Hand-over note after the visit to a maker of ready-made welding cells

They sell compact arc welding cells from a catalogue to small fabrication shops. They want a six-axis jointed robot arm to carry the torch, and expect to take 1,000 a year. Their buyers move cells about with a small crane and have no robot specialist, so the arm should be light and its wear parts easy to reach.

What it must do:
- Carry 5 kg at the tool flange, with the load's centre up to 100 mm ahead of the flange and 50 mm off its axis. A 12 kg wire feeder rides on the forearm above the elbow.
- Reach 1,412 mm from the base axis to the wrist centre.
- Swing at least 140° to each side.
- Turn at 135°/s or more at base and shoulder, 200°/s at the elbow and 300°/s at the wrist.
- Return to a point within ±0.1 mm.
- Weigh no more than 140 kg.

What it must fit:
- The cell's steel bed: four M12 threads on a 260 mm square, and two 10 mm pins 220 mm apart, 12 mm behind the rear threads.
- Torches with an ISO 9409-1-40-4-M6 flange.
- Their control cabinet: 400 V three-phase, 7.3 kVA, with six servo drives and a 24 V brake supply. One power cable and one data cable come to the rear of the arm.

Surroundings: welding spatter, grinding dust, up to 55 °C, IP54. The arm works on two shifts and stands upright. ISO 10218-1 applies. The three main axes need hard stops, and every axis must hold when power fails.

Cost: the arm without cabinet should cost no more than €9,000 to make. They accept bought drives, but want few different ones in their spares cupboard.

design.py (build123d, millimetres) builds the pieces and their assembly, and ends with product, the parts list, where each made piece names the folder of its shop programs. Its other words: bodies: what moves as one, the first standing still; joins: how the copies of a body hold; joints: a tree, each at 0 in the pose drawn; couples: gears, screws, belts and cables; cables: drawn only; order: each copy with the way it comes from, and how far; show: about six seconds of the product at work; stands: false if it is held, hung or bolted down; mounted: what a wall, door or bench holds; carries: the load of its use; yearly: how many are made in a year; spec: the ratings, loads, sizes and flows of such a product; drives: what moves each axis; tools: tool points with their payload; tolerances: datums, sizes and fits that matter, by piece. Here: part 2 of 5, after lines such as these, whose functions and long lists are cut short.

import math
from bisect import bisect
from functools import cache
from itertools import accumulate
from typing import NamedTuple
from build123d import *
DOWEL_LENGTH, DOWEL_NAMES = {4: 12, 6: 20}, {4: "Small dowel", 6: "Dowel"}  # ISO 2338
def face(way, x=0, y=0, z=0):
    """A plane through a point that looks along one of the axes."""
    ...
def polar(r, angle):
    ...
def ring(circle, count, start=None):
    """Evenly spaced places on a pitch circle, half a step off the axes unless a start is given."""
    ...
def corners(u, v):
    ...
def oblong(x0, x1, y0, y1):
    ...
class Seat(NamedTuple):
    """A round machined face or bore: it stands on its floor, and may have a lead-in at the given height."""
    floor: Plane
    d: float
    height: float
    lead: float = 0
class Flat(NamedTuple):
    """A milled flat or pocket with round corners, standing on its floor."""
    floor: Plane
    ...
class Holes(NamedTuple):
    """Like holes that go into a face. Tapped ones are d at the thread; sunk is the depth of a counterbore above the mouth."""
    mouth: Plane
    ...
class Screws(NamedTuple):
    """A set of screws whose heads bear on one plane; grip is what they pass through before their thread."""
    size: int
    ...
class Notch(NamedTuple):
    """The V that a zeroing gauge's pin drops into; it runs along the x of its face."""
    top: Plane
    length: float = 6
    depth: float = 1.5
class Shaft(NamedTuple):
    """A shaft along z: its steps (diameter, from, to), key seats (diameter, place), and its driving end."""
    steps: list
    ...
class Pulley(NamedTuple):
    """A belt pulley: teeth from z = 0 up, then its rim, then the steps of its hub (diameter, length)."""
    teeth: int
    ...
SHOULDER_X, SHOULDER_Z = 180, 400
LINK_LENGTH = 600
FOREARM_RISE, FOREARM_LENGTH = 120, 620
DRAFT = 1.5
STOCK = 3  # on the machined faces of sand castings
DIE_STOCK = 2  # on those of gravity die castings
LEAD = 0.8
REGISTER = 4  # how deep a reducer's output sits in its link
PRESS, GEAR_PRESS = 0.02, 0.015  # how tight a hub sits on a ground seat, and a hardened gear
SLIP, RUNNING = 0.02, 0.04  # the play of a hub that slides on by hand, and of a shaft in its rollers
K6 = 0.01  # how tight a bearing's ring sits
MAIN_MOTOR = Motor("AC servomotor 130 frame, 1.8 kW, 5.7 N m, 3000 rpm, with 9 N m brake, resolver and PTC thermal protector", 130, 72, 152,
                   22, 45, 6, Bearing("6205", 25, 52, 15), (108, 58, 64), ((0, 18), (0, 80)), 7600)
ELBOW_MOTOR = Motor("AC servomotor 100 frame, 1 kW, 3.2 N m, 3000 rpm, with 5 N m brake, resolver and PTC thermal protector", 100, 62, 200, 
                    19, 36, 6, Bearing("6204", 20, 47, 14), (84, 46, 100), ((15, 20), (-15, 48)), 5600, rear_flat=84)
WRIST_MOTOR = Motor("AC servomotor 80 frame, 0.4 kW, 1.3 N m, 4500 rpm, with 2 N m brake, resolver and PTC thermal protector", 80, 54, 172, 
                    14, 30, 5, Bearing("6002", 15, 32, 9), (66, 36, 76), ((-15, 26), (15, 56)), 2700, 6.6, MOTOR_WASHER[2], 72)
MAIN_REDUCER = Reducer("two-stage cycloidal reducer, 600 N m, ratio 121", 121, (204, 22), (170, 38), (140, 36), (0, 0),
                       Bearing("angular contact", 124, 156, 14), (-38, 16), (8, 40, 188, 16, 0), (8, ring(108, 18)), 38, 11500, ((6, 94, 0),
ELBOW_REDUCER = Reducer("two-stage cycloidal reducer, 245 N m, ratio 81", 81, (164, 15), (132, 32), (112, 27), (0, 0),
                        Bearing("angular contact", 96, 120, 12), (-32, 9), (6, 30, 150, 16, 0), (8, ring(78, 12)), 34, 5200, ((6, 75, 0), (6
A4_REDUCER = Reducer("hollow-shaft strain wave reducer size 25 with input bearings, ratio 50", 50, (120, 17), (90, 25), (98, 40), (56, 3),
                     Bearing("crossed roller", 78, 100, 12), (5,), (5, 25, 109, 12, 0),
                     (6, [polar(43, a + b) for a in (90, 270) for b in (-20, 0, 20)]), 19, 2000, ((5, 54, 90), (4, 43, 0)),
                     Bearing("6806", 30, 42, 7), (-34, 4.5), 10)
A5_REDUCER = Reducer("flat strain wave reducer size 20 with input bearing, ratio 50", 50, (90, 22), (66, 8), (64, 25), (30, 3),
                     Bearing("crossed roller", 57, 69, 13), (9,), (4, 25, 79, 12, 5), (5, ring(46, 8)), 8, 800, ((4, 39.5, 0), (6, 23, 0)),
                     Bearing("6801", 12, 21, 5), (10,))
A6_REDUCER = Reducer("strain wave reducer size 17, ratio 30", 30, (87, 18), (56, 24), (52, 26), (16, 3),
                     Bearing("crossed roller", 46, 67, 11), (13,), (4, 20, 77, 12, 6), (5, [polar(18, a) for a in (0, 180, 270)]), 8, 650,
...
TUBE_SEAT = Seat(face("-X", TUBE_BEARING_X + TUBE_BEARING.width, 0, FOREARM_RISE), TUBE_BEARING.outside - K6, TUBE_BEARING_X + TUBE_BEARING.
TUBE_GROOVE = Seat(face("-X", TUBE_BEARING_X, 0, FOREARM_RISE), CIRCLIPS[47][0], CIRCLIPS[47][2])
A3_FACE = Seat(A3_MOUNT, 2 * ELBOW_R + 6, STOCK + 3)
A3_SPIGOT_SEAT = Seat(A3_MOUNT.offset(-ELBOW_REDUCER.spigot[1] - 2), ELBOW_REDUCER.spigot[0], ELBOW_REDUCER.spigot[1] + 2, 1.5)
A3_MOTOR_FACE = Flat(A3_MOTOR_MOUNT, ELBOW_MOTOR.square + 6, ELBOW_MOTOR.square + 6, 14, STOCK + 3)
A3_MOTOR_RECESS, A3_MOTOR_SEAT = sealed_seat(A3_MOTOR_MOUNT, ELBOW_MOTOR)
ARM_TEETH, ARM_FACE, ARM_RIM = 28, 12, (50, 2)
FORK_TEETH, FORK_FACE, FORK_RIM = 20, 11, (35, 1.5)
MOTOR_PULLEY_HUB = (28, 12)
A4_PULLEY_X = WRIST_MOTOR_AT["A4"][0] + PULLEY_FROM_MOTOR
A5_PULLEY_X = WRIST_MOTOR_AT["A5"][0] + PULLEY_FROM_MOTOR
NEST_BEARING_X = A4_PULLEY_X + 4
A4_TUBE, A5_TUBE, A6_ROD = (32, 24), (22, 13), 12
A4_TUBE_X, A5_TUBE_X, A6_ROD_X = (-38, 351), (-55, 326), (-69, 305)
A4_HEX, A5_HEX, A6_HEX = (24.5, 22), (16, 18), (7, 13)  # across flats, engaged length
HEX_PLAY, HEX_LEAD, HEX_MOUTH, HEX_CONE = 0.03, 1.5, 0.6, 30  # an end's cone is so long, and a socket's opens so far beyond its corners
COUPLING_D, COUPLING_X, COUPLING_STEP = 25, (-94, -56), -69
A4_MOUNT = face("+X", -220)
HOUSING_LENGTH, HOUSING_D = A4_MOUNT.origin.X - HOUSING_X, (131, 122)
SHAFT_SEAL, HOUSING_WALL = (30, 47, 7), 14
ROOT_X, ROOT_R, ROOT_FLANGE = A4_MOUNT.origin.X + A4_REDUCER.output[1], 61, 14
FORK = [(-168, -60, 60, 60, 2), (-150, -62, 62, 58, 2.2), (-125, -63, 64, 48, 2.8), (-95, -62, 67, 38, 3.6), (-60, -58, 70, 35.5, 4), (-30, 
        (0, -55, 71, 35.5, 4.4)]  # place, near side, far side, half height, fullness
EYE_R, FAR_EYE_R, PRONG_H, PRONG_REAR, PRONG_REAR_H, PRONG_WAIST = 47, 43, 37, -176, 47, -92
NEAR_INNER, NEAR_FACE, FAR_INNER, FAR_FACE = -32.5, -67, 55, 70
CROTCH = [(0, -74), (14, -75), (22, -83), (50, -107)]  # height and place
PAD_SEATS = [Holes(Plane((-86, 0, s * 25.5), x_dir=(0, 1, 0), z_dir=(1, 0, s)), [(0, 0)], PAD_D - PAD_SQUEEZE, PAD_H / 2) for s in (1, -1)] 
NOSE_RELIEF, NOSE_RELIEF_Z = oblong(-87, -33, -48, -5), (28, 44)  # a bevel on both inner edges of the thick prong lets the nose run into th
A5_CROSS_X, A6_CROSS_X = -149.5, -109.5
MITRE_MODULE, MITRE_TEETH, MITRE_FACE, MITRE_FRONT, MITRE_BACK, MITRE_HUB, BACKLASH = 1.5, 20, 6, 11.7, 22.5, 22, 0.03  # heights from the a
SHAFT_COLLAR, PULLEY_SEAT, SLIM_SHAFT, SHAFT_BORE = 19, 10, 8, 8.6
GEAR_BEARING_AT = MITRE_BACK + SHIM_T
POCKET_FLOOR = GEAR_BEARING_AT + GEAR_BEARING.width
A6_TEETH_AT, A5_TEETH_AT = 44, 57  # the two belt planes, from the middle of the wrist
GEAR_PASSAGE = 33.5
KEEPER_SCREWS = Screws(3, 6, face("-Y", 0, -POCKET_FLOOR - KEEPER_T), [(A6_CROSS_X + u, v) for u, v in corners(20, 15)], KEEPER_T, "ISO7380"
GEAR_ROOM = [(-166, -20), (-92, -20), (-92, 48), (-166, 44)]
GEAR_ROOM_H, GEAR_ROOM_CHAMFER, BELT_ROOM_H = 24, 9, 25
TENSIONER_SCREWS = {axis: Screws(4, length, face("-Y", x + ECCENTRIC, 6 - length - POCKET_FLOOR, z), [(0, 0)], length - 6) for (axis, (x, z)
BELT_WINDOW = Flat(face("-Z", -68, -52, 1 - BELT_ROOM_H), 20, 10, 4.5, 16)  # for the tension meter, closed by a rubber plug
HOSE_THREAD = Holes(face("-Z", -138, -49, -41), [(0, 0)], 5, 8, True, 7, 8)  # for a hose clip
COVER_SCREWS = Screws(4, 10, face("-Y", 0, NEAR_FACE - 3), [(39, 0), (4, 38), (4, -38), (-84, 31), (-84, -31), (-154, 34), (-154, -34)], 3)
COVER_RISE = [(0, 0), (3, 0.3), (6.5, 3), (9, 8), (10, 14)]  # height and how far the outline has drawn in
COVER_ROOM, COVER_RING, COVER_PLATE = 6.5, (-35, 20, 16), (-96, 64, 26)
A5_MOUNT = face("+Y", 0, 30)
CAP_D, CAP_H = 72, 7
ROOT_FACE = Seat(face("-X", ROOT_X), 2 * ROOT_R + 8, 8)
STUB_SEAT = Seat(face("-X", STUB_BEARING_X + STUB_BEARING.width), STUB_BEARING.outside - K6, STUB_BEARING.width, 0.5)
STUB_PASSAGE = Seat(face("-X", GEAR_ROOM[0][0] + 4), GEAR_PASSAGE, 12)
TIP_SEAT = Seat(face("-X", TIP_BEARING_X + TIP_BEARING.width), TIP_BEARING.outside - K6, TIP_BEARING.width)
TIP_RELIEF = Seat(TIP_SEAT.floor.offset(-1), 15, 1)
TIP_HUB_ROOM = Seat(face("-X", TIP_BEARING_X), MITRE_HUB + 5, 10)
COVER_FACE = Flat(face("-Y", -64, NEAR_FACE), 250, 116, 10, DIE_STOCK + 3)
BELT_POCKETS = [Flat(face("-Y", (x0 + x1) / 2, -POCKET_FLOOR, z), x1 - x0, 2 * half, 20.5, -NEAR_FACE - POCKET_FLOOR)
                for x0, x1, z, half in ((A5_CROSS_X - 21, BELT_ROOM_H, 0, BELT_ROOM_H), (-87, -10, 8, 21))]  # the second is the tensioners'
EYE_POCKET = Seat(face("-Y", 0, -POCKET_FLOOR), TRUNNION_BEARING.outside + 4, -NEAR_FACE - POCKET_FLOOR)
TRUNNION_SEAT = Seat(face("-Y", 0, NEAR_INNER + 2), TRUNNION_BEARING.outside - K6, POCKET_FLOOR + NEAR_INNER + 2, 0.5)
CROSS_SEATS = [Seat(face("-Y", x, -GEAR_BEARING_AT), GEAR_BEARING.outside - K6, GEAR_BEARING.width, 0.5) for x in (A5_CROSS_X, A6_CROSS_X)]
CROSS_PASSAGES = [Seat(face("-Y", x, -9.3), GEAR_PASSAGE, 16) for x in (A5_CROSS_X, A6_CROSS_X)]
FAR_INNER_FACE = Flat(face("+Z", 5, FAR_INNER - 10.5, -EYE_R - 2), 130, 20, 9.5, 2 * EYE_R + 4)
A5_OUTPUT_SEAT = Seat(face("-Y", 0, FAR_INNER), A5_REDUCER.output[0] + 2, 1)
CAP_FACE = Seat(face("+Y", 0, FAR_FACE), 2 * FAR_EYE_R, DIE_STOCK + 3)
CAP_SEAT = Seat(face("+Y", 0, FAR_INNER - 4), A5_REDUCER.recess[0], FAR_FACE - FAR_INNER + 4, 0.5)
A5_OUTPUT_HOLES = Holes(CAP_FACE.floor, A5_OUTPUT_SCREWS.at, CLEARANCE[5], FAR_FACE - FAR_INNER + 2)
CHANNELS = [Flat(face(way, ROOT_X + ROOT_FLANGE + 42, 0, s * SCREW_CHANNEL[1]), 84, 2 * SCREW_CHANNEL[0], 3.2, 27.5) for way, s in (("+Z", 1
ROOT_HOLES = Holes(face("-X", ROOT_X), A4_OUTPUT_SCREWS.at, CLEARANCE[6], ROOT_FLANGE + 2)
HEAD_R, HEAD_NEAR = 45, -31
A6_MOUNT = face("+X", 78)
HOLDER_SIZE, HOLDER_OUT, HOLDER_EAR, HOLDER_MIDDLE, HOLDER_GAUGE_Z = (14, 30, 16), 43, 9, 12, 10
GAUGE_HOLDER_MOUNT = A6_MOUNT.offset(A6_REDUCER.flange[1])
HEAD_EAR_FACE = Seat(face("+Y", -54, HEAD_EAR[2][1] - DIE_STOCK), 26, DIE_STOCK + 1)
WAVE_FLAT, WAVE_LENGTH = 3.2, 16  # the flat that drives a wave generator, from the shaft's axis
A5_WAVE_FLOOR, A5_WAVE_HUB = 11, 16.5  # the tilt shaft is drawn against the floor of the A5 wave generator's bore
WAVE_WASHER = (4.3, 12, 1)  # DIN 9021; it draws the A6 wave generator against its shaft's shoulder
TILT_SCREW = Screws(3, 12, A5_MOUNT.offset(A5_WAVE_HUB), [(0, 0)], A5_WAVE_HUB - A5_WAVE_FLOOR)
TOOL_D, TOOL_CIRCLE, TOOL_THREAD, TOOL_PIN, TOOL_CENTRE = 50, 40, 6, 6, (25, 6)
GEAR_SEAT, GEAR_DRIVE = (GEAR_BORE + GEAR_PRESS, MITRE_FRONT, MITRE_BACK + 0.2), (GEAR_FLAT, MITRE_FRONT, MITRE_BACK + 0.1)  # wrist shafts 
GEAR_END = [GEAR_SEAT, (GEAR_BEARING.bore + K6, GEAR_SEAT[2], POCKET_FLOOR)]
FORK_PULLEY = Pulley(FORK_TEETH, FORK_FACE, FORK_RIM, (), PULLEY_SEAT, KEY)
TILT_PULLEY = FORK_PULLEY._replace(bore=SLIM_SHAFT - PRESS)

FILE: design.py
MOTOR_PULLEY = Pulley(ARM_TEETH, ARM_FACE, ARM_RIM, (MOTOR_PULLEY_HUB,), WRIST_MOTOR.shaft + SLIP, BIG_KEY, lead=1.4)
A4_PULLEY = Pulley(ARM_TEETH, ARM_FACE, ARM_RIM, ((40, 5), (36, 4)), TUBE_BEARING.bore + K6 - PRESS, KEY, (NEST_BEARING.outside - K6, NEST_BEARING_X + NEST_BEARING.width - A4_PULLEY_X))
A5_PULLEY = Pulley(ARM_TEETH, ARM_FACE, ARM_RIM, ((38, 5), (27, 5)), NEST_BEARING.bore + K6 - PRESS, KEY, (COUPLING_D + 2, A5_TUBE_X[0] - A5_PULLEY_X))
SET_SCREW, PINION_WALL = (4, 5), 6
PULLEY_SET_Z, COUPLING_SET_Z = MOTOR_PULLEY.length - MOTOR_PULLEY_HUB[1] / 2, COUPLING_X[0] + 8


def end_screw(z, washer):
    """It clamps a hub on a shaft through a washer that lies on z."""
    return Screws(4, 10, face("+Z", z=z + washer), [(0, 0)], washer + END_GAP, "ISO7380")


def cross_shaft(teeth_at):
    """Its pulley slides on, and is clamped against the collar by its outer flange and an end screw."""
    end = teeth_at + FORK_FACE
    start = end - FORK_PULLEY.length
    return Shaft([*GEAR_END, (SHAFT_COLLAR, POCKET_FLOOR, start), (PULLEY_SEAT - SLIP, start, end - END_GAP)], 0, ((PULLEY_SEAT, (start + end) / 2),),
                 flats=(GEAR_DRIVE,), end_thread=end_screw(end, FORK_RIM[1]).tapped())


END_GAP = 0.3  # a shaft ends so far short of the hub that its end screw clamps
A5_CROSS_SHAFT, A6_CROSS_SHAFT = cross_shaft(A5_TEETH_AT), cross_shaft(A6_TEETH_AT)
PULLEY_SCREWS = [end_screw(z + FORK_FACE, FORK_RIM[1]) for z in (A5_TEETH_AT, A6_TEETH_AT)]
IDLER_END = A6_TEETH_AT + FORK_FACE
IDLER_SHAFT = Shaft([*GEAR_END, (SHAFT_COLLAR, POCKET_FLOOR, A6_TEETH_AT), (2 * FORK_PULLEY.tip, A6_TEETH_AT, IDLER_END)], SHAFT_BORE, flats=(GEAR_DRIVE,),
                    counterbore=(SLIM_NEEDLES.outside, IDLER_END - SLIM_NEEDLES.width, IDLER_END), teeth=FORK_TEETH)
WAVE_NEEDLES_Z = 1 - A4_REDUCER.spigot[1]  # in the A4 wave generator; they run on the A5 stub shaft
A5_STUB_END = A5_CROSS_X + FOREARM_LENGTH - A5_TUBE_X[1] + A5_HEX[1]
A5_STUB_COLLAR = (20, GEAR_BEARING_AT + STUB_BEARING.width, GEAR_BEARING_AT + STUB_BEARING.width + 4)
A5_STUB = Shaft([GEAR_SEAT, (STUB_BEARING.bore + K6, GEAR_SEAT[2], A5_STUB_COLLAR[1]), A5_STUB_COLLAR, (WAVE_NEEDLES.bore, A5_STUB_COLLAR[2], A5_STUB_END)], SHAFT_BORE,
                hex_end=(A5_HEX[0] - HEX_PLAY, A5_STUB_END - A5_HEX[1] - 1, A5_STUB_END), flats=(GEAR_DRIVE,),
                counterbore=(SLIM_NEEDLES.outside, A5_STUB_END - SLIM_NEEDLES.width, A5_STUB_END))
A6_STUB_END = A6_CROSS_X + FOREARM_LENGTH - A6_ROD_X[1] + A6_HEX[1]
A6_STUB = Shaft([(SLIM_SHAFT, -GEAR_BEARING_AT - TIP_BEARING.width, A6_STUB_END)], 0, ((SLIM_SHAFT, -(MITRE_FRONT + MITRE_BACK) / 2),),
                hex_end=(A6_HEX[0] - HEX_PLAY, A6_STUB_END - A6_HEX[1] - 1, A6_STUB_END))  # its gear lies ahead of the apex, and thrusts into the tip bearing
A5_WAVE_START, A6_WAVE_START = (at - reducer.spigot[1] + 1 for at, reducer in ((A5_MOUNT.origin.Y, A5_REDUCER), (A6_MOUNT.origin.X, A6_REDUCER)))
TILT_START = -A5_MOUNT.origin.Y - A5_WAVE_FLOOR
TILT_SHAFT = Shaft([(SLIM_SHAFT, TILT_START, A5_TEETH_AT + FORK_FACE)], 0, ((SLIM_SHAFT, A5_TEETH_AT + FORK_FACE - TILT_PULLEY.length / 2),),
                   flats=((WAVE_FLAT, TILT_START, 1 - A5_WAVE_START),), end_thread=TILT_SCREW._replace(under=face("-Z", z=TILT_START - TILT_SCREW.grip)).tapped())
WAVE_SCREW, A6_INPUT_END = end_screw(A6_WAVE_START + WAVE_LENGTH, WAVE_WASHER[2]), A6_WAVE_START + WAVE_LENGTH - END_GAP
A6_INPUT_SHAFT = Shaft([*GEAR_END, (SHAFT_COLLAR, POCKET_FLOOR, A6_WAVE_START), (SLIM_SHAFT, A6_WAVE_START, A6_INPUT_END)],
                       flats=(GEAR_DRIVE, (WAVE_FLAT, A6_WAVE_START + 0.1, A6_INPUT_END)), end_thread=WAVE_SCREW.tapped())
A4_SHAFT = Shaft([(TUBE_BEARING.bore + K6, A4_TUBE_X[0], TUBE_BEARING_X + TUBE_BEARING.width), (A4_TUBE[0], TUBE_BEARING_X + TUBE_BEARING.width, A4_TUBE_X[1])],
                 A4_TUBE[1], ((TUBE_BEARING.bore, TUBE_BEARING_X - 5.5),), hex_socket=(A4_HEX[0], A4_TUBE_X[1] - A4_HEX[1] - 1, A4_TUBE_X[1]))
A5_SHAFT = Shaft([(NEST_BEARING.bore + K6, A5_TUBE_X[0], NEST_BEARING_X + NEST_BEARING.width), (A5_TUBE[0], NEST_BEARING_X + NEST_BEARING.width, A5_TUBE_X[1])],
                 A5_TUBE[1], ((NEST_BEARING.bore, A5_TUBE_X[0] + 5),), hex_socket=(A5_HEX[0], A5_TUBE_X[1] - A5_HEX[1] - 1, A5_TUBE_X[1]))
A6_SHAFT = Shaft([(A6_ROD, *A6_ROD_X)], 0, ((A6_ROD, A6_ROD_X[0] + 7),), (BIG_KEY, BIG_KEY_LENGTH, BIG_KEY_DEPTH),
                 hex_socket=(A6_HEX[0], A6_ROD_X[1] - A6_HEX[1] - 1, A6_ROD_X[1]))

# ---------------------------------------------------------------- oil plugs: where each is seated
# A1 is filled by one plug while the other vents it, and drains through its output to the plug in the base; A2 has one above and one below its motor;
# those of A3 fill with the forearm down and drain with it up
# The plug in the link arm's hub closes the thread that jacks it off its reducer, and the one in the A5 cap the way to the tilt shaft's screw.
# The fork's gear room and the head are each packed with grease by two plugs
OIL_PLUGS = {"column": [*(face("+Y", x, 107, 290) for x in (-18, 18)), *(face("+Y", SHOULDER_X + u, A2_MOTOR_MOUNT.origin.Y, SHOULDER_Z + v) for u, v in ((20, 73.5), (0, -73.5)))],
             "link": [LINK_PLUG_SEAT], "arm": [face("-X", -81, -95.5, z) for z in (25, -25)], "wrist": [face("+Z", -124, 33, 41), face("-Z", -124, 33, -41)],
             "base": [DRAIN_SEAT], "head": [face("+Z", 0, 0, HEAD_R - 2), face("+Z", 44.5, 0, 30.5)], "cap": [face("+Y", 0, FAR_FACE + CAP_H - 3)]}
BREATHER_SEAT = face("+Z", -98, -46, 36)  # it vents the belt room

# ---------------------------------------------------------------- zeroing
# Each axis has a gauge on one link and a notch on the next. The probe pushes the gauge's pin out, and the axis creeps on until the pin drops into the V.
PIN_D, PIN_WAY, PIN_COLLAR = 3, 4, (6, 8, 10)  # the collar keeps the pin in its cartridge: diameter, from, to
PIN_REACH = {"Long gauge pin": 50, "Gauge pin": 30, "Short gauge pin": 17}  # from the gauge's seat, drawn back
A1_GAUGE_R, A2_GAUGE_R, A2_GAUGE_ANGLE, A4_GAUGE_ANGLE, A5_GAUGE_R = 182, 130, 120, 100, 53
A2_GAUGE_AT, A4_GAUGE_AT = polar(A2_GAUGE_R, A2_GAUGE_ANGLE), polar(A4_REDUCER.pins[0][1], A4_GAUGE_ANGLE)
GAUGES = {"A1": ("column", face("+Z", 0, A1_GAUGE_R, 248), "Long gauge pin"),  # at -90, on the horn
          "A2": ("column", face("+Y", SHOULDER_X + A2_GAUGE_AT[0], -42, SHOULDER_Z + A2_GAUGE_AT[1]), "Long gauge pin"),  # at -120, on the link arm's buffer lug
          "A3": ("link", face("-Z", 0, BUFFER_LUGS[1][1], LUG_FOOT.floor.origin.Z + LUG_FOOT.width / 2), "Gauge pin"),  # at 90, on the elbow barrel
          "A4": ("wrist", face("+X", ROOT_X + ROOT_FLANGE, *A4_GAUGE_AT), "Gauge pin"),  # at -10, on the notch pin
          "A5": ("wrist", face("+Y", -A5_GAUGE_R, FAR_FACE - 3), "Gauge pin"),  # at 0, on the head's ear
          "A6": ("head", face("+Y", GAUGE_HOLDER_MOUNT.origin.X + HOLDER_GAUGE_Z, HOLDER_OUT), "Short gauge pin")}  # at 0, on the tool flange's rim
NOTCHES = {"A1": Notch(face("+Z", -A1_GAUGE_R, 0, HORN_Z)), "A2": Notch(Plane((0, LUG_TOP.floor.origin.Y, A2_GAUGE_R), x_dir=(0, 0, 1), z_dir=(0, 1, 0))),
           "A3": Notch(Plane((0, BUFFER_LUGS[1][1], -ELBOW_R), x_dir=(0, 1, 0), z_dir=(0, 0, -1))), "A5": Notch(face("+Y", -A5_GAUGE_R, HEAD_EAR_FACE.floor.origin.Y)),
           "A6": Notch(Plane((TOOL_D / 2, 0, 1.5), x_dir=(0, 0, 1), z_dir=(1, 0, 0)), 3)}
NOTCH_PIN = (8, 6, 5, 8)  # diameter and height of its head, diameter of the cone in it, and depth in the wrist housing; it also clocks the A4 reducer
A1_GAUGE_LUG, A2_GAUGE_RIB = (32, 140, 198), (22, 95, 141)  # width, from, to

# ---------------------------------------------------------------- dowels: the link and the piece that each is pressed into
DOWELS = {"A1 output": ("base", "Base", MAIN_REDUCER.output_dowel(A1_MOUNT)), "A1 case": ("column", "Column", MAIN_REDUCER.case_dowel(A1_MOUNT)),
          "A2 case": ("column", "Column", MAIN_REDUCER.case_dowel(A2_MOUNT)), "A2 output": ("link", "Link arm", MAIN_REDUCER.output_dowel(A2_LINK_MOUNT)),
          "A3 output": ("link", "Link arm", ELBOW_REDUCER.output_dowel(face("-Y", 0, ELBOW_Y, LINK_LENGTH))), "A3 case": ("arm", "Forearm", ELBOW_REDUCER.case_dowel(A3_MOUNT)),
          "joint": ("arm", "Forearm", JOINT_DOWEL), "A4 output": ("wrist", "Wrist body", A4_REDUCER.output_dowel(A4_MOUNT)),
          "A5 output": ("wrist", "Wrist body", A5_REDUCER.output_dowel(A5_MOUNT)._replace(held=FAR_FACE - FAR_INNER - 0.5)),
          "A5 case": ("head", "Head", A5_REDUCER.case_dowel(A5_MOUNT)), "A6 case": ("head", "Head", A6_REDUCER.case_dowel(A6_MOUNT)),
          "A6 output": ("tool", "Tool flange", A6_REDUCER.output_dowel(A6_MOUNT))}
DOWEL_HOLES = {joint: dowel.hole() for joint, (_, _, dowel) in DOWELS.items()}

# ---------------------------------------------------------------- earth screws: link, seat, and whether a lead's lug lies under it
# The two without a lug are for the user's bonding
HOOD_FACE = Flat(face("+Z", -135, -62, 280), 28, 54, 7.5, 6)
EARTH_POINTS = [("base", face("+X", FOOT / 2 - 1, 0, EARTH_Z), False), ("base", face("-X", BUTTRESS_X[0] + 2, 45, 50), True), ("column", face("-Y", -19, -100, 309), False),
                *(("column", Plane((-129, HOOD_FACE.floor.origin.Y + v, HOOD_FACE.floor.origin.Z), x_dir=(0, -1, 0), z_dir=(0, 0, 1)), True) for v in (17, 0, -17)),
                ("link", face("-Y", 0, -209, 240), True), ("arm", face("-Z", 90, 14, 73), True)]
EARTH_SCREWS = [Screws(5, 10, seat.offset(EARTH_WASHER[2] + LUG_T * lug), [(0, 0)], EARTH_WASHER[2] + LUG_T * lug, "ISO7380") for _, seat, lug in EARTH_POINTS]
EARTH_FACES = {"base": (11, 2), "column": (11, 8), "link": (28, 6), "arm": (28, 4)}  # diameter and depth of the bare spot under each
EARTH_HOLES = {link: [screw.tapped()._replace(sunk_d=d, sunk=depth) for screw, (owner, *_) in zip(EARTH_SCREWS, EARTH_POINTS) if owner == link]
               for link, (d, depth) in EARTH_FACES.items()}


# ================================================================ features
def spun(profile, plane=Plane.XY):
    """A solid of revolution from radii and heights."""
    points = [(r, 0, z) for r, z in profile]
    return plane * Solid.revolve(Face(Wire.make_polygon([p for p, q in zip(points, points[1:] + points[:1]) if p != q])), 360, Axis.Z)


def rod(plane, d, start, end):
    return Solid.make_cylinder(d / 2, end - start, plane.offset(start))


def smooth_spun(plane, curve, *rest):
    """A solid of revolution whose outline is a smooth curve, closed by straight lines."""
    line = [(r, 0, z) for r, z in (curve[-1], *rest, curve[0])]
    edges = [Edge.make_spline([Vector(r, 0, z) for r, z in curve]), *(Edge.make_line(a, b) for a, b in zip(line, line[1:]))]
    return plane * Solid.revolve(Face(Wire(edges)), 360, Axis.Z)


def outline(points, inset=0.0, r=0.0):
    """A closed outline, anticlockwise, with its sides moved in and its corners rounded."""
    moved = []
    for a, b, c in zip(points[-1:] + points, points, points[1:] + points[:1]):
        n, m = (Vector(p[1] - q[1], q[0] - p[0]).normalized() for p, q in ((a, b), (b, c)))
        moved.append(Vector(b) + (n + m) * (inset / (1 + n.dot(m))))
    shape = Face(Wire.make_polygon(moved))
    return (shape.fillet_2d(r, shape.vertices()) if r else shape).outer_wire()


def drafted(plane, points, start, end, r=0.0, draft=DRAFT):
    """A prism that narrows both ways from its plane, which is the parting."""
    levels = [start, 0, end] if start < 0 < end else [start, end]
    return Solid.make_loft([plane.offset(h) * outline(points, abs(h) * math.tan(math.radians(draft)), r) for h in levels], ruled=True)


def slab(plane, points, start, end, r=0.0):
    return Solid.extrude(Face(plane.offset(start) * outline(points, 0, r)), plane.z_dir * (end - start))


def cutter(feature):
    """The room that a machined feature takes."""
    if isinstance(feature, Seat):
        r, h, lead = feature.d / 2, feature.height, feature.lead
        return [spun([(0, 0), (r, 0), (r, h - lead), (r + lead, h), (0, h)], feature.floor)]
    if isinstance(feature, Flat):
        return [slab(feature.floor, corners(feature.length / 2, feature.width / 2), 0, feature.height, feature.r)]
    if isinstance(feature, Notch):
        return [Solid.make_loft([feature.top.offset(r - feature.depth) * outline(corners(feature.length / 2 + r, r), 0, 0.98 * r) for r in (0.05, feature.depth + 1)], ruled=True)]
    r, core, top = feature.d / 2, feature.drill / 2, feature.sunk
    mouth = [(0, top), (feature.sunk_d / 2, top), (feature.sunk_d / 2, 0)] if top else [(0, 0)]
    point = 0.6 * core if feature.d < 26 else 0
    hole = spun([*mouth, (r, 0), (r, -feature.depth), (core, -feature.depth), (core, -feature.drilled), (0, -feature.drilled - point)])
    return [feature.mouth.location * Pos(u, v) * hole for u, v in feature.at]


def machine(*features):
    """Cuts seats, flats, notches and holes from the piece being built."""
    add([room for feature in features for room in cutter(feature)], mode=Mode.SUBTRACT, clean=False)


def fitting_hole(seat, thread, depth=FITTING_DEPTH + 2, sunk=14):
    """The spot face and fine thread of an oil plug or a zeroing gauge."""
    return Holes(seat, [(0, 0)], thread, depth, True, thread + 6, sunk, FINE_PITCH)


def plug_holes(link, depth=FITTING_DEPTH + 2):
    return [fitting_hole(seat, PLUG_THREAD, depth) for seat in OIL_PLUGS[link]]


def oil_ways(link, depth=OIL_WAY[1]):
    return [Holes(seat, [(0, 0)], OIL_WAY[0], depth) for seat in OIL_PLUGS[link]]


def gauge_holes(axis, wall, sunk_d=GAUGE_THREAD + 6, sunk=0):
    """A gauge's thread, and the way of its pin through the wall."""
    seat = GAUGES[axis][1]
    return [fitting_hole(seat, GAUGE_THREAD, sunk=sunk)._replace(sunk_d=sunk_d), *[Holes(seat, [(0, 0)], PIN_WAY, wall + 2)] * (wall > FITTING_DEPTH + 4)]


def buffer_hole(seat):
    return Holes(seat, [(0, 0)], 6, BUFFER_STUD + 2, True)


def key_seat(d, z, key=KEY, length=KEY_LENGTH, depth=KEY_DEPTH):
    """The tight seat (P9) of a parallel key on the +X side of a shaft."""
    return Flat(Plane((d / 2 - depth, 0, z), x_dir=(0, 0, 1), z_dir=(1, 0, 0)), length, key - 0.02, key / 2 - 0.02, depth + 0.5)


def set_screw_hole(outside, z, motor=WRIST_MOTOR):
    """A quarter turn from the keyway of a hub on a motor's shaft."""
    return Holes(face("+Y", 0, outside / 2, z), [(0, 0)], SET_SCREW[0], (outside - motor.shaft) / 2 + 1, True)


def keyway_top(bore, key):
    return bore / 2 + {3: 1.4, 5: 2.3, 6: 2.8}[key]


def keyway(bore, start, end, key=KEY):
    return slab(Plane.XY, oblong(0, keyway_top(bore, key), -key / 2, key / 2), start, end)


def hexagon(flats, start, end):
    return slab(Plane.XY, ring(flats / math.cos(math.radians(30)), 6, 0), start, end)


def hex_tip(flats, outside, end, way=1):
    """The cone that leads a hexagon into its socket, toward its end."""
    slope = math.tan(math.radians(HEX_CONE))
    r = flats / 2 - HEX_LEAD * slope
    return [(outside / 2, end - way * (outside / 2 - r) / slope), (r, end)]


def socket_mouth(flats, start, end):
    """The coned mouth of a hexagon socket and the bore that guides its broach, from the mouth inward."""
    r, pilot = flats / math.sqrt(3) + HEX_MOUTH, flats / 2 - 0.05
    return [(r, end), (pilot, end - (r - pilot) / math.tan(math.radians(HEX_CONE))), (pilot, start - 4)]


def stepped(steps, bore=0.0, chamfer=0.5):
    """The profile of a shaft from its steps (diameter, from, to), with a chamfer wherever a step stands free."""
    profile = []
    for k, (d, start, end) in enumerate(steps):
        before, after = steps[k - 1][0] if k else 0, steps[k + 1][0] if k + 1 < len(steps) else 0
        first, last = (min(chamfer, (d - other) / (4 if d - other > 0.5 else 2)) if other < d else 0 for other in (before, after))
        profile += [(d / 2 - first, start), (d / 2, start + first), (d / 2, end - last), (d / 2 - last, end)]
    profile = [(bore / 2, steps[0][1]), *profile, (bore / 2, steps[-1][2])]
    return [p for p, q in zip(profile, profile[1:] + [None]) if p != q]


def section(x, y0, y1, z0, z1, n, mid):
    """The outline of a sculpted link across X. n: 2 is an ellipse, 6 nearly square. Both halves lean in from the parting at mid."""
    y, half, edges = (y0 + y1) / 2, (y1 - y0) / 2, []
    for high in (z1 - mid, z0 - mid):
        lean = 1.5 * math.tan(math.radians(DRAFT)) * abs(high)
        turns = [k * math.pi / 400 for k in range(401)]
        rise = [abs(math.sin(t)) ** (2 / n) if 0 < k < 400 else 0 for k, t in enumerate(turns)]
        fine = [Vector(x, y + (half - lean * r * min(n - 2, 1)) * math.copysign(abs(math.cos(t)) ** (2 / n), math.cos(t)), mid + high * r) for t, r in zip(turns, rise)]
        run = [0, *accumulate((b - a).length for a, b in zip(fine, fine[1:]))]
        spots = [(bisect(run, s := run[-1] * k / 12) - 1, s) for k in range(1, 12)]
        points = [fine[0], *(fine[i] + (fine[i + 1] - fine[i]) * ((s - run[i]) / (run[i + 1] - run[i])) for i, s in spots), fine[-1]]
        ways = [Vector(0, -lean, way * high).normalized() * (run[-1] / 12) for way in (1, -1)]
        edges.append(Edge.make_spline(points, ways, parameters=list(range(13)), scale=False))
    return Wire(edges)


def even(rows, count):
    """Rows at even steps, on curves that pass through the given ones and never overshoot them."""
    steps = [b[0] - a[0] for a, b in zip(rows, rows[1:])]
    rates = [[(v - u) / h for u, v in zip(a, b)] for a, b, h in zip(rows, rows[1:], steps)]
    slopes = [rates[0], *([2 * p * q / (p + q) if p * q > 0 else 0 for p, q in zip(a, b)] for a, b in zip(rates, rates[1:])), rates[-1]]
    out = []
    for i in range(count):
        s, k = i * sum(steps) / (count - 1), 0
        while k < len(steps) - 1 and s > steps[k]:
            s, k = s - steps[k], k + 1
        t, h = s / steps[k], steps[k]
        out.append([(1 + 2 * t) * (1 - t) ** 2 * a + t * (1 - t) ** 2 * h * p + t * t * (3 - 2 * t) * b + t * t * (t - 1) * h * q
                    for a, b, p, q in zip(rows[k], rows[k + 1], slopes[k], slopes[k + 1])])
    return out


def sculpted(rows, at=Plane.XY, count=14):
    """A smooth solid along the plane's X through rows (x, y0, y1, z0, z1, n); the plane is the parting."""
    return Solid.make_loft([at * section(*row, 0) for row in even(rows, count)])


def rounded(points):
    """A face from an outline; a third number rounds that corner."""
    shape = Face(Wire.make_polygon([p[:2] for p in points]))
    for x, y, r in (p for p in points if len(p) > 2):
        shape = shape.fillet_2d(r, [shape.vertices().sort_by_distance((x, y, 0))[0]])
    return shape


def pierced(shape, holes):
    cuts = [Face(Wire.make_circle(hole[2] / 2) if len(hole) == 3 else outline(corners(hole[2] / 2, hole[3] / 2), 0, 2)) for hole in holes]
    return shape.cut(*(Pos(*hole[:2]) * cut for hole, cut in zip(holes, cuts))).face() if holes else shape


def flange_plane(start, end):
    """Along a flange's edge, with y pointing out of the sheet."""
    return Plane((*end, 0), x_dir=Vector(start) - Vector(end), z_dir=(0, 0, 1))


def fold(sheet):
    """Adds a sheet and its bent flanges to the piece being built."""
    t = sheet.thickness
    extrude(pierced(rounded(sheet.outline), sheet.holes), t, (0, 0, 1))
    for start, end, angle, points, holes in sheet.flanges:
        hinge, length = Axis((0, 0, t + sheet.radius), (1, 0, 0)), math.dist(start, end)
        bend = Solid.revolve(Face(Wire.make_polygon([(0, 0, 0), (length, 0, 0), (length, 0, t), (0, 0, t)])), angle, hinge)
        leg = Solid.extrude(pierced(rounded(points), holes), (0, 0, t)).rotate(hinge, angle)
        add([flange_plane(start, end) * bend, flange_plane(start, end) * leg])


def join(part, solid, radius):
    """Adds a solid to the piece being built, with a fillet where they meet."""
    add(solid)
    fillet(part.edges(Select.NEW), radius)


def blend(part, radius, where):
    """Rounds the edges of the piece being built whose middles pass the test."""
    fillet([edge for edge in part.edges() if where(edge @ 0.5)], radius)


SIDE = face("-Y")  # outlines seen from the link side: X and Z; heights count toward -Y
UPRIGHT = Plane(origin=(0, 0, 0), x_dir=(0, 0, 1), z_dir=(0, 1, 0))  # rows that rise along Z, parted at Y = 0


# ================================================================ base
@cache
def base_skin():
    sole = face("+Z", z=-STOCK)
    with BuildPart() as skin:
        add(drafted(sole, corners(FOOT / 2, FOOT / 2), 0, FOOT_T + STOCK, FOOT_R))
        add(drafted(sole, HEEL, 0, FOOT_T + STOCK))
        fillet(skin.faces().sort_by(Axis.Z)[-1].edges(), 3)
        join(skin, spun([(0, PEDESTAL[0][1]), *PEDESTAL, (0, PEDESTAL[-1][1])]), 10)
        join(skin, drafted(sole, oblong(*BUTTRESS_X, -BUTTRESS_Y, BUTTRESS_Y), 0, BUTTRESS_Z + 2 * STOCK - 1, 6, 1.2), HEEL_R)
        join(skin, drafted(face("+Z", z=BUTTRESS_Z), HORN, 0, HORN_Z + STOCK - BUTTRESS_Z, 4), 2)
        join(skin, Solid.make_loft([face("+X", x) * outline(oblong(-half, half, *BRIDGE_Z), 0, BRIDGE_R) for x, half in BRIDGE]), BRIDGE_R)
    return skin.part


@cache
def base_room():
    top = PEDESTAL[-1][1]
    return spun([(0, -STOCK), *PEDESTAL_ROOM, (PEDESTAL_ROOM[-1][0], top), (0, top)])


def make_base():
    with BuildPart() as base:
        add(base_skin())
        add(base_room(), mode=Mode.SUBTRACT)
        machine(BASE_SOLE, A1_OUTPUT_SCREWS.clear(sunk=4, beyond=8), POST_SCREWS.clear(sunk=8))
        machine(BASE_TOP, BASE_REGISTER, *BASE_SHOULDERS, ANCHOR_HOLES, *POST_PADS, FOOT_PINS, BOX_SCREWS.tapped())
        machine(HORN_FACE, NOTCHES["A1"], BASE_PORT_RECESS, DOWEL_HOLES["A1 output"])
        machine(MOTOR_WINDOW, DATA_WINDOW, *EARTH_HOLES["base"], *STANDOFF_HOLES, *plug_holes("base"), *DRAIN_WAYS)
    return base.part


# ================================================================ column
def gear_room(mount, reducer, motor, gap):
    """The cored oil room from a reducer's seat to its motor's."""
    r, pilot, deep = reducer.spigot[0] / 2 - STOCK, motor.pilot / 2 - STOCK, reducer.spigot[1] + 2
    plate = max(gap - MOTOR_PLATE, deep + 8)
    return spun([(0, 30), (r, 30), (r, -deep - 2), (r - 8, -plate), (pilot, -plate), (pilot, -gap - 20), (0, -gap - 20)], mount)

@cache
def column_skin():
    near, far = BARREL_Y[0] - STOCK, BARREL_Y[1]
    lean = math.tan(math.radians(DRAFT))
    shoulder = face("+Y", SHOULDER_X, 0, SHOULDER_Z)
    x, z, r, y = LIFTING_EYE
    with BuildPart() as skin:
        add(sculpted(TURRET, UPRIGHT))
        # room for the A2 reducer's flange and for the A2 motor
        add(spun([(0, near + 1), (BARREL_R + 0.5, near + 1), (BARREL_R + 3, near - 80), (0, near - 80)], shoulder), mode=Mode.SUBTRACT)
        add(spun([(0, far - 1), (BARREL_R - 12, far - 1), (BARREL_R - 9, far + 90), (0, far + 90)], shoulder), mode=Mode.SUBTRACT)
        add(drafted(face("+Y", y=SCOOP_Y - 30), [(x, -z) for x, z in SCOOP[::-1]], 0, 30, 7, 5), mode=Mode.SUBTRACT)
        for way in ("-Y", "+Y"):
            join(skin, spun([(0, 40), (r + 2, 40), (r, y), (r - 2, y + STOCK), (0, y + STOCK)], face(way, x, 0, z)), 8)
        join(skin, drafted(SIDE, A2_LEDGE, 50, -A2_STOP_Y, 6), 8)
        add(smooth_spun(Plane.XY, DISC, (0, DISC[-1][1]), (0, DISC[0][1])))
        add(sculpted(NECK, UPRIGHT, 8))
        add(spun([(0, near), (BARREL_R + near * lean, near), (BARREL_R, 0), (BARREL_R - 1, far - 7), (BARREL_R - 3, far - 2), (BARREL_R - 7, far), (0, far)], shoulder))
        add(drafted(SIDE, FRONT_BOSS, *FRONT_BOSS_Y, 5))
        add(drafted(SIDE, A2_STOP, 0, -A2_STOP_Y, 5))
        add(drafted(SIDE, HOOD, -HOOD_Y, HOOD_Y, 6))
        add(drafted(SIDE, SHELF, -SHELF_Y[1], -SHELF_Y[0], 3, 1.1))
        add(drafted(face("-Y", y=-110), SIDE_PAD, 0, -110 - SIDE_PAD_Y + STOCK, 4))
        wide, start, end = A1_GAUGE_LUG
        add(drafted(face("+Y", y=start), oblong(-wide / 2, wide / 2, -GAUGES["A1"][1].origin.Z - STOCK - 1, STOCK - DISC_Z), 0, end - start, 4))
        wide, start, end = A2_GAUGE_RIB
        add(drafted(Plane((SHOULDER_X, 0, SHOULDER_Z), x_dir=(polar(1, A2_GAUGE_ANGLE)[0], 0, polar(1, A2_GAUGE_ANGLE)[1]), z_dir=SIDE.z_dir),
                    oblong(start, end, -wide / 2, wide / 2), -3, -BARREL_Y[0], 9))
    return skin.part


@cache
def column_rooms():
    """What the cores take: the A1 oil room with the motor well and cable ways, and the A2 oil room."""
    with BuildPart() as upright:
        add(spun([(GALLERY[0][0], DISC_Z - 20), (GALLERY[1][0], DISC_Z - 20), *GALLERY[1:], GALLERY[0]]))
        add(slab(Plane.XY, oblong(GALLERY_REAR - 40, GALLERY_REAR, -160, 160), 0, 300), mode=Mode.SUBTRACT)
        add(slab(Plane.XY, NECK_POCKET, *NECK_POCKET_Z, 10))
        add(rod(face("+Z", RISER_AT), RISER_D, DISC_Z + 18, 360))
        add(rod(face("-Y", OUTLET_AT[0], 0, OUTLET_AT[1]), OUTLET_D, 60, 175))
        add(gear_room(A1_MOUNT, MAIN_REDUCER, MAIN_MOTOR, MAIN_MOTOR_GAP))
        add(rod(Plane.XY, A1_FLANGE_SEAT.d - 2 * STOCK, DISC_Z - 20, A1_MOUNT.origin.Z - STOCK))
        add(slab(A1_MOTOR_MOUNT, corners(MOTOR_WELL / 2, MOTOR_WELL / 2), STOCK, 200, MOTOR_WELL_R))
    return upright.part, gear_room(A2_MOUNT, MAIN_REDUCER, MAIN_MOTOR, MAIN_MOTOR_GAP)


A1_GAUGE_HOLES = gauge_holes("A1", GAUGES["A1"][1].origin.Z - DISC_Z, 16, STOCK + 2)
A2_GAUGE_HOLES = gauge_holes("A2", GAUGES["A2"][1].origin.Y - BARREL_Y[0], 28, 5 - GAUGES["A2"][1].origin.Y)


def make_column():
    with BuildPart() as column:
        add(column_skin())
        for room in column_rooms():
            add(room, mode=Mode.SUBTRACT)
        machine(COLUMN_SOLE, A1_FLANGE_SEAT, A1_SPIGOT_SEAT, A1_CASE_SCREWS.tapped(), DOWEL_HOLES["A1 case"], COLLAR_SCREWS.tapped(), STOP_SLOT, STOP_SCREWS.tapped())
        machine(A1_MOTOR_FACE, A1_MOTOR_SEAT, A1_MOTOR_SCREWS.tapped(), SHELF_FACE, RDC_SHELF_HOLES, HOOD_FACE, BARREL_THREAD, *A1_GAUGE_HOLES)
        machine(A2_FACE, A2_SPIGOT_SEAT, A2_CASE_SCREWS.tapped(), DOWEL_HOLES["A2 case"], SIDE_FACE, BRACKET_SCREWS.tapped(), *EYE_FACES, *EYE_THREADS)
        machine(A2_MOTOR_FACE, A2_MOTOR_SEAT, A2_MOTOR_SCREWS.tapped(), *plug_holes("column"), *A2_GAUGE_HOLES)
        machine(A1_MOTOR_RECESS, A2_MOTOR_RECESS, *oil_ways("column"), *EARTH_HOLES["column"])
    return column.part


# ================================================================ link arm
def link_outline(y, halves, inset=0.0):
    """The link arm seen from the side: two hubs and the waisted flanks between them."""
    (low, r0), (high, r1) = [(z, w - inset) for z, w in (halves[0], halves[-1])]
    flanks = [Edge.make_spline([Vector(s * (w - inset), y, z) for z, w in halves], [Vector(0, 0, 1)] * 2, parameters=[z for z, _ in halves], scale=False) for s in (1, -1)]
    return Wire([flanks[0], Edge.make_three_point_arc((r1, y, high), (0, y, high + r1), (-r1, y, high)), flanks[1],
                 Edge.make_three_point_arc((-r0, y, low), (0, y, low - r0), (r0, y, low))])


def link_bow(outer_in=0.0, inner_in=0.0):
    """The link arm seen from the front: it bows outward between its hubs."""
    outer, inner = ([Vector(-100, y + shift, z) for z, y in even(rows, 12)] for rows, shift in ((LINK_OUTER, outer_in), (LINK_INNER, -inner_in)))
    edges = [Edge.make_spline(outer), Edge.make_line(outer[-1], inner[-1]), Edge.make_spline(inner), Edge.make_line(inner[0], outer[0])]
    return Solid.extrude(Face(Wire(edges)), (200, 0, 0))


def link_flanks(inset=0.0):
    inner = 60 * math.tan(math.radians(DRAFT))
    return Solid.make_loft([link_outline(LINK_PARTING + 60, LINK_WIDEST, inset + inner), link_outline(LINK_PARTING, LINK_WIDEST, inset),
                            link_outline(LINK_RIDGE_Y, LINK_NARROWEST, inset)], ruled=True)


def link_trough(deeper=0.0):
    """The scoop in the outer face that the conduit lies in."""
    outer = even(LINK_OUTER, 156)
    sections = []
    for z, half, depth in even(TROUGH, 10):
        y = min(outer, key=lambda row: abs(row[0] - z))[1] + deeper
        left, right = Vector(-half - 8, y - 5, z), Vector(half + 8, y - 5, z)
        sections.append(Wire([Edge.make_three_point_arc(left, (0, y + depth, z), right), Edge.make_three_point_arc(right, (0, y - 14, z), left)]))
    return Solid.make_loft(sections)


def shoulder_recess():
    """The cored cup that the A2 output screws sit in, with the boss of the jacking thread."""
    r, boss, floor = SHOULDER_RECESS / 2, SHOULDER_BOSS[0] / 2, -A2_OUTPUT_SCREWS.under.origin.Y + 1.5
    top = floor + SHOULDER_BOSS[1] - 0.5
    return spun([(0, top), (boss - 2, top), (boss, floor), (r - 2, floor), (r, floor + 2), (r + 5, floor + 100), (0, floor + 100)], SIDE)


@cache
def link_skin():
    hub_face = A2_OUTPUT_Y + REGISTER + STOCK
    with BuildPart() as skin:
        add(link_flanks())
        add(link_bow(), mode=Mode.INTERSECT)
        fillet(min(skin.faces(), key=lambda f: f.center().Y).edges(), LINK_EDGE)
        add(link_trough(), mode=Mode.SUBTRACT)
        add(spun([(0, -hub_face), (LINK_HUB_R - 1, -hub_face), (LINK_HUB_R, -hub_face + 40), (0, -hub_face + 40)], SIDE))
        for ((x0, x1), y, z), (top, foot) in zip(BUFFER_LUGS, LUG_STOCK):
            join(skin, drafted(face("+Y", 0, LINK_PARTING, z), oblong(x0 - 4, x1 + 4, -LUG_HALF - 1, LUG_HALF + 1 + foot), 0, y + LUG_HALF - 1 + top - LINK_PARTING, 3), 4)
        add(shoulder_recess(), mode=Mode.SUBTRACT)
        r, floor = ELBOW_RECESS / 2, -A3_OUTPUT_SCREWS.under.origin.Y + 1.5
        add(spun([(0, floor), (r - 1.2, floor), (r + 1, floor + 60), (0, floor + 60)], face("-Y", z=LINK_LENGTH)), mode=Mode.SUBTRACT)
    return skin.part


@cache
def link_room():
    with BuildPart() as room:
        add(link_flanks(LINK_WALL))
        add(link_bow(LINK_WALL + TROUGH[4][2], LINK_WALL), mode=Mode.INTERSECT)
        add(slab(SIDE, oblong(-90, 90, *LINK_HOLLOW), 100, 260), mode=Mode.INTERSECT)
        add(slab(SIDE, oblong(-60, 60, CLAMP_Z[0] - 14, CLAMP_Z[1] + 14), -CLAMP_Y - 18, 260), mode=Mode.SUBTRACT)
        for z in CORE_HOLE_Z:
            add(rod(face("+Y", z=z), CORE_HOLE_D, -170, -100))
    return room.part


LINK_SPOT_FACES = [screws.clear(sunk=3, beyond=8) for screws in (A2_OUTPUT_SCREWS, A3_OUTPUT_SCREWS)]
LINK_PLUG_HOLES = plug_holes("link", 30)
A3_GAUGE_HOLE = fitting_hole(GAUGES["A3"][1], GAUGE_THREAD, 2 * LUG_HALF + 4, 0)  # right through the lug


def make_link_arm():
    with BuildPart() as link:
        add(link_skin())
        add(link_room(), mode=Mode.SUBTRACT)
        machine(LINK_TOOLING_HOLES, *LINK_FACES, *LINK_REGISTERS, *LUG_FACES, LUG_TOP, LUG_FOOT)
        machine(NOTCHES["A2"], LINK_PORT_RECESS, DOWEL_HOLES["A2 output"], DOWEL_HOLES["A3 output"])
        machine(*LINK_SPOT_FACES, ELBOW_COVER_SEAT, ELBOW_COVER_SCREWS.tapped(), *CLAMP_PADS, LINK_CLAMP_SCREWS.tapped(), HOSE_HOLES, *LINK_PLUG_HOLES)
        machine(*(buffer_hole(seat) for seat in BUFFER_SEATS), A3_GAUGE_HOLE, *EARTH_HOLES["link"])
    return link.part


# ================================================================ forearm
FOREARM_PARTING = face("+Z", z=FOREARM_RISE)


def motor_steps(ahead, front, step=MOTOR_BOSS + 2):
    """The plan of the forearm's stepped rear face, moved ahead by so much."""
    far, near, middle = (WRIST_MOTOR_AT[axis][0] + ahead for axis in ("A4", "A5", "A6"))
    return [(near, -150), (front, -150), (front, 150), (far, 150), (far, step), (near, step)], middle


@cache
def forearm_skin():
    plan, middle = motor_steps(-STOCK - 1, WRIST_JOINT_X + STOCK + 1)
    elbow = face("+Y")
    with BuildPart() as skin:
        add(sculpted([(x, -w, w, -h, h, n) for x, w, h, n in FOREARM], FOREARM_PARTING, 20))
        add(drafted(FOREARM_PARTING, plan, -80, 80), mode=Mode.INTERSECT)
        add(drafted(FOREARM_PARTING, oblong(middle, middle + 24, -MOTOR_BOSS, MOTOR_BOSS), -MOTOR_BOSS, MOTOR_BOSS, 3))
        for pad in FEEDER_PADS:
            join(skin, drafted(face("+Z", z=FOREARM_RISE + 30), pad, 0, FEEDER_Z + STOCK - FOREARM_RISE - 30, 9 if len(pad) > 4 else 14, 2), 8)
        with BuildPart(mode=Mode.PRIVATE) as cheek:
            add(slab(SIDE, CHEEK, -CHEEK_Y[1], -CHEEK_Y[0], CHEEK_R + 1))
            fillet(cheek.faces().sort_by(Axis.Y)[0].edges(), CHEEK_R - 2)
        add(cheek.part)
        join(skin, slab(SIDE, ROOF, -ROOF_Y[1], -ROOF_Y[0], CHEEK_R), 3)
        for lug in CHEEK_LUGS:
            add(slab(SIDE, lug, 4 - CHEEK_Y[1], -CHEEK_Y[0] - 0.5, 3))
        near, back, seat = ELBOW_Y - STOCK, ELBOW_BACK, A3_MOTOR_MOUNT.origin.Y + STOCK
        add(spun([(0, near), (ELBOW_R, near), (ELBOW_R, back - 5), (ELBOW_R - 4, back), (70, back + 2), (68, seat), (0, seat)], elbow))
    return skin.part


@cache
def forearm_rooms():
    """What the cores take: the shaft tunnel with the belt room, and the A3 oil room."""
    plan, _ = motor_steps(REAR_WALL + 1, WRIST_JOINT_X + 60, MOTOR_BOSS - 8)
    with BuildPart() as tunnel:
        add(sculpted([(x, -w, w, -h, h, n) for x, w, h, n in FOREARM_ROOM], FOREARM_PARTING, 20))
        add(slab(FOREARM_PARTING, plan, -60, 60), mode=Mode.INTERSECT)
        add(slab(FOREARM_PARTING, oblong(*BULKHEAD_X, -BULKHEAD_Y, BULKHEAD_Y), -60, 60, 5), mode=Mode.SUBTRACT)
        add(rod(face("+X", z=FOREARM_RISE), BULKHEAD_HOLE, BULKHEAD_X[0] - 5, BULKHEAD_X[1] + 5))
        for mount in WRIST_MOTOR_MOUNTS.values():
            add(rod(mount, WRIST_MOTOR.pilot - 2 * STOCK, -REAR_WALL - 14, 20))
    return tunnel.part, gear_room(A3_MOUNT, ELBOW_REDUCER, ELBOW_MOTOR, ELBOW_MOTOR_GAP)


def make_forearm():
    with BuildPart() as forearm:
        add(forearm_skin())
        for room in forearm_rooms():
            add(room, mode=Mode.SUBTRACT)
        machine(*WRIST_MOTOR_FACES, *WRIST_MOTOR_SEATS, TUBE_SEAT, TUBE_GROOVE, *(screws.tapped() for screws in WRIST_MOTOR_SCREWS))
        machine(JOINT_FACE, JOINT_REGISTER, JOINT_HOLES, DOWEL_HOLES["joint"], HOLDER_FACE, HOLDER_SCREWS.tapped())
        machine(*JOINT_POCKETS)
        machine(A3_FACE, A3_SPIGOT_SEAT, A3_CASE_SCREWS.tapped(), DOWEL_HOLES["A3 case"], *STRIKE_FACES)
        machine(A3_MOTOR_FACE, A3_MOTOR_SEAT, A3_MOTOR_SCREWS.tapped())
        machine(*FEEDER_FACES, FEEDER_HOLES, BELT_PORTS, *plug_holes("arm"))
        machine(A3_MOTOR_RECESS, *oil_ways("arm"), NOTCHES["A3"], *EARTH_HOLES["arm"])
    return forearm.part


# ================================================================ wrist castings
HOUSING_HOLES = [A4_REDUCER.case_screws(face("+Z", z=HOUSING_LENGTH)).tapped(), JOINT_SCREWS._replace(under=face("-Z", z=-JOINT_FLANGE)).tapped()]
HOUSING_PIN_HOLES = [Holes(face("+Z", z=HOUSING_LENGTH), [polar(*A4_REDUCER.pins[0][1:])], A4_REDUCER.pins[0][0], NOTCH_PIN[3] + 2),
                     Holes(face("-Z"), [(0, FOREARM_RISE - JOINT_DOWEL.seat.origin.Z)], JOINT_DOWEL.d + 0.1, DOWEL_LENGTH[JOINT_DOWEL.d] - JOINT_DOWEL.held + 1)]


def housing_profiles():
    """Outside and inside of the wrist housing, each from the rear to the front."""
    (spigot, long), (seal, wide), seat = JOINT_SPIGOT, SHAFT_SEAL[1:], A4_REDUCER.spigot[0] / 2
    outside = [(spigot / 2 - 0.04 - LEAD, -long), (spigot / 2 - 0.04, -long + LEAD), (spigot / 2 - 0.04, 0), (HOUSING_D[0] / 2 - 1, 0), (HOUSING_D[0] / 2, 1),
               (HOUSING_D[1] / 2, HOUSING_LENGTH - 1), (HOUSING_D[1] / 2 - 1, HOUSING_LENGTH)]
    inside = [(seal / 2 - 3, -long), (seal / 2 - 3, HOUSING_WALL - wide), (seal / 2, HOUSING_WALL - wide), (seal / 2, HOUSING_WALL - 0.5), (seal / 2 + 0.5, HOUSING_WALL),
              (seat, HOUSING_WALL), (seat, HOUSING_LENGTH - LEAD), (seat + LEAD, HOUSING_LENGTH)]
    return outside, inside


def make_wrist_housing():
    outside, inside = housing_profiles()
    with BuildPart() as housing:
        add(spun(outside + inside[::-1]))
        machine(*HOUSING_HOLES, *HOUSING_PIN_HOLES)
    return housing.part


def prong_outline(inset=0.0):
    """The thick prong and its cover, seen from the side."""
    eye, half, rear = EYE_R - inset, PRONG_H - inset, PRONG_REAR + inset
    neck = -math.sqrt(eye ** 2 - half ** 2)
    points = [(neck, half), (PRONG_WAIST, half), (rear, PRONG_REAR_H - inset), (rear, inset - PRONG_REAR_H), (PRONG_WAIST, -half), (neck, -half)]
    shape = Face(Wire([*(Edge.make_line(a, b) for a, b in zip(points, points[1:])), Edge.make_three_point_arc(points[-1], (eye, 0), points[0])]))
    shape = shape.fillet_2d(20 - inset, [v for v in shape.vertices() if v.X < PRONG_WAIST - 1])
    return shape.fillet_2d(30 + inset, [v for v in shape.vertices() if abs(v.X - neck) < 0.01]).outer_wire()


def belt_room(inset=0.0):
    """The pocket of the two wrist belts, seen from the side."""
    with BuildSketch() as room:
        for pocket in BELT_POCKETS:
            with Locations((pocket.floor.origin.X, pocket.floor.origin.Z)):
                RectangleRounded(pocket.length - 2 * inset, pocket.width - 2 * inset, pocket.r - inset)
        Circle(EYE_POCKET.d / 2 - inset)
    return room.sketch.face()


@cache
def wrist_body_skin():
    rear, near, far = ROOT_X - A4_REDUCER.recess[1] - DIE_STOCK, -NEAR_FACE + DIE_STOCK + 1, FAR_FACE + DIE_STOCK + 1
    lean = math.tan(math.radians(2))
    with BuildPart() as skin:
        add(sculpted([(x, y0, y1, -h, h, n) for x, y0, y1, h, n in FORK], count=10))
        join(skin, spun([(0, rear - 1), (ROOT_R, rear - 1), (ROOT_R, ROOT_X + ROOT_FLANGE - 2), (ROOT_R - 4, ROOT_X + ROOT_FLANGE + 2), (0, ROOT_X + ROOT_FLANGE + 2)], face("+X")), 3)
        add(Solid.make_loft([SIDE.offset(h) * prong_outline(inset) for h, inset in ((-NEAR_INNER - 1, 7), (-NEAR_INNER + 6, 0), (near, 0))], ruled=True))
        join(skin, spun([(0, FAR_INNER - 6), (FAR_EYE_R, FAR_INNER - 6), (FAR_EYE_R, FAR_FACE - 8), (FAR_EYE_R - 2, FAR_FACE - 3), (FAR_EYE_R - 8, far + 1), (0, far + 1)], face("+Y")), 6)
        add(drafted(Plane.XY, oblong(rear, 60, -near, far), -70, 70, 0, 2), mode=Mode.INTERSECT)
        gap = [Plane.XY.offset(s * z) * outline(oblong(x, 80, NEAR_INNER - z * lean, FAR_INNER - DIE_STOCK - 2 + z * lean), 0, 8)
               for s, rows in ((-1, CROTCH[:0:-1]), (1, CROTCH)) for z, x in rows]
        add(Solid.make_loft(gap, ruled=True), mode=Mode.SUBTRACT)
        relief = drafted(face("+Z", z=NOSE_RELIEF_Z[1]), NOSE_RELIEF, NOSE_RELIEF_Z[0] - NOSE_RELIEF_Z[1], 0, 5, 45)
        add([relief, relief.mirror(Plane.XY)], mode=Mode.SUBTRACT)
    return skin.part


@cache
def wrist_body_room():
    with BuildPart() as room:
        add(slab(Plane.XY, GEAR_ROOM, -GEAR_ROOM_H, GEAR_ROOM_H))
        fillet(room.edges(), 6)
        front, back = GEAR_ROOM[1][0] + 1, GEAR_ROOM_CHAMFER + 2
        for s in (1, -1):  # metal for the buffers' holes
            add(slab(SIDE, [(front, s * (GEAR_ROOM_H + 1)), (front - back, s * (GEAR_ROOM_H + 1)), (front, s * (GEAR_ROOM_H + 1 - back))][::s], -60, 60), mode=Mode.SUBTRACT)
        add(rod(face("-X"), GEAR_PASSAGE - 2 * DIE_STOCK, -GEAR_ROOM[0][0] - 8, -ROOT_X + 20))
        for x in (A5_CROSS_X, A6_CROSS_X):
            add(rod(face("-Y", x), GEAR_PASSAGE - 2 * DIE_STOCK, 12, POCKET_FLOOR + 5))
        add(rod(SIDE, TRUNNION_BEARING.outside - 2 * DIE_STOCK - 2, 20, POCKET_FLOOR + 5))
        extrude(SIDE.offset(POCKET_FLOOR + DIE_STOCK) * belt_room(DIE_STOCK), 45, SIDE.z_dir)
    return room.part


WRIST_PLUG_HOLES, BREATHER_HOLE = plug_holes("wrist", 18), fitting_hole(BREATHER_SEAT, GAUGE_THREAD, BREATHER_SEAT.origin.Z - BELT_ROOM_H, 6)
A4_GAUGE_HOLE = fitting_hole(GAUGES["A4"][1], GAUGE_THREAD, ROOT_FLANGE, 0)
A5_GAUGE_HOLE = fitting_hole(GAUGES["A5"][1], GAUGE_THREAD, GAUGES["A5"][1].origin.Y - FAR_INNER + 3, 6)
PAD_HOLES = [Seat(seat.mouth.offset(-seat.depth), seat.d, PAD_H) for seat in PAD_SEATS]

def make_wrist_body():
    with BuildPart() as body:
        add(wrist_body_skin())
        add(wrist_body_room(), mode=Mode.SUBTRACT)
        spigot, high = A4_REDUCER.recess[0] / 2 - 0.02, A4_REDUCER.recess[1]
        add(spun([(spigot, 0), (ROOT_FACE.d / 2, 0), (ROOT_FACE.d / 2, ROOT_FACE.height), (0, ROOT_FACE.height), (0, high), (spigot - 0.5, high), (spigot, high - 0.5)],
                 ROOT_FACE.floor), mode=Mode.SUBTRACT)
        machine(STUB_SEAT, STUB_PASSAGE, TIP_HUB_ROOM, TIP_SEAT, TIP_RELIEF, ROOT_HOLES, DOWEL_HOLES["A4 output"])
        machine(COVER_FACE, *BELT_POCKETS, EYE_POCKET, TRUNNION_SEAT, *CROSS_SEATS, *CROSS_PASSAGES, KEEPER_SCREWS.tapped(), COVER_SCREWS.tapped())
        machine(CAP_FACE, CAP_SEAT, A5_OUTPUT_HOLES, DOWEL_HOLES["A5 output"], A5_GAUGE_HOLE, *(screws.tapped() for screws in TENSIONER_SCREWS.values()))
        machine(FAR_INNER_FACE, A5_OUTPUT_SEAT, *CHANNELS, *WRIST_PLUG_HOLES)
        machine(A4_GAUGE_HOLE, BREATHER_HOLE, BELT_WINDOW, HOSE_THREAD, *PAD_HOLES)
    return body.part


@cache
def belt_cover_casting():
    """The cover as cast; it stands on z = 0 with stock under it."""
    top = COVER_RISE[-1][0]
    x, outer, inner = COVER_RING
    with BuildPart() as cover:
        add(Solid.make_loft([Pos(0, 0, h) * prong_outline(inset) for h, inset in [(-1, 0), *COVER_RISE[1:]]], ruled=True))
        add(Pos(x, 0) * spun([(inner - 0.8, top - 1), (outer + 0.8, top - 1), (outer - 0.5, top + 1), (inner + 0.5, top + 1)]))
        add(drafted(face("+Z", COVER_PLATE[0], 0, top - 1), corners(COVER_PLATE[1] / 2, COVER_PLATE[2] / 2), 0, 2, 3, 15))
        for pocket in BELT_POCKETS:
            add(Solid.make_loft([Pos(pocket.floor.origin.X, pocket.floor.origin.Z, h) * outline(corners(pocket.length / 2, pocket.width / 2), inset, pocket.r - inset)
                                 for h, inset in ((-1, 0), (COVER_ROOM - 3, 1), (COVER_ROOM, 5))], ruled=True), mode=Mode.SUBTRACT)
    return cover.part
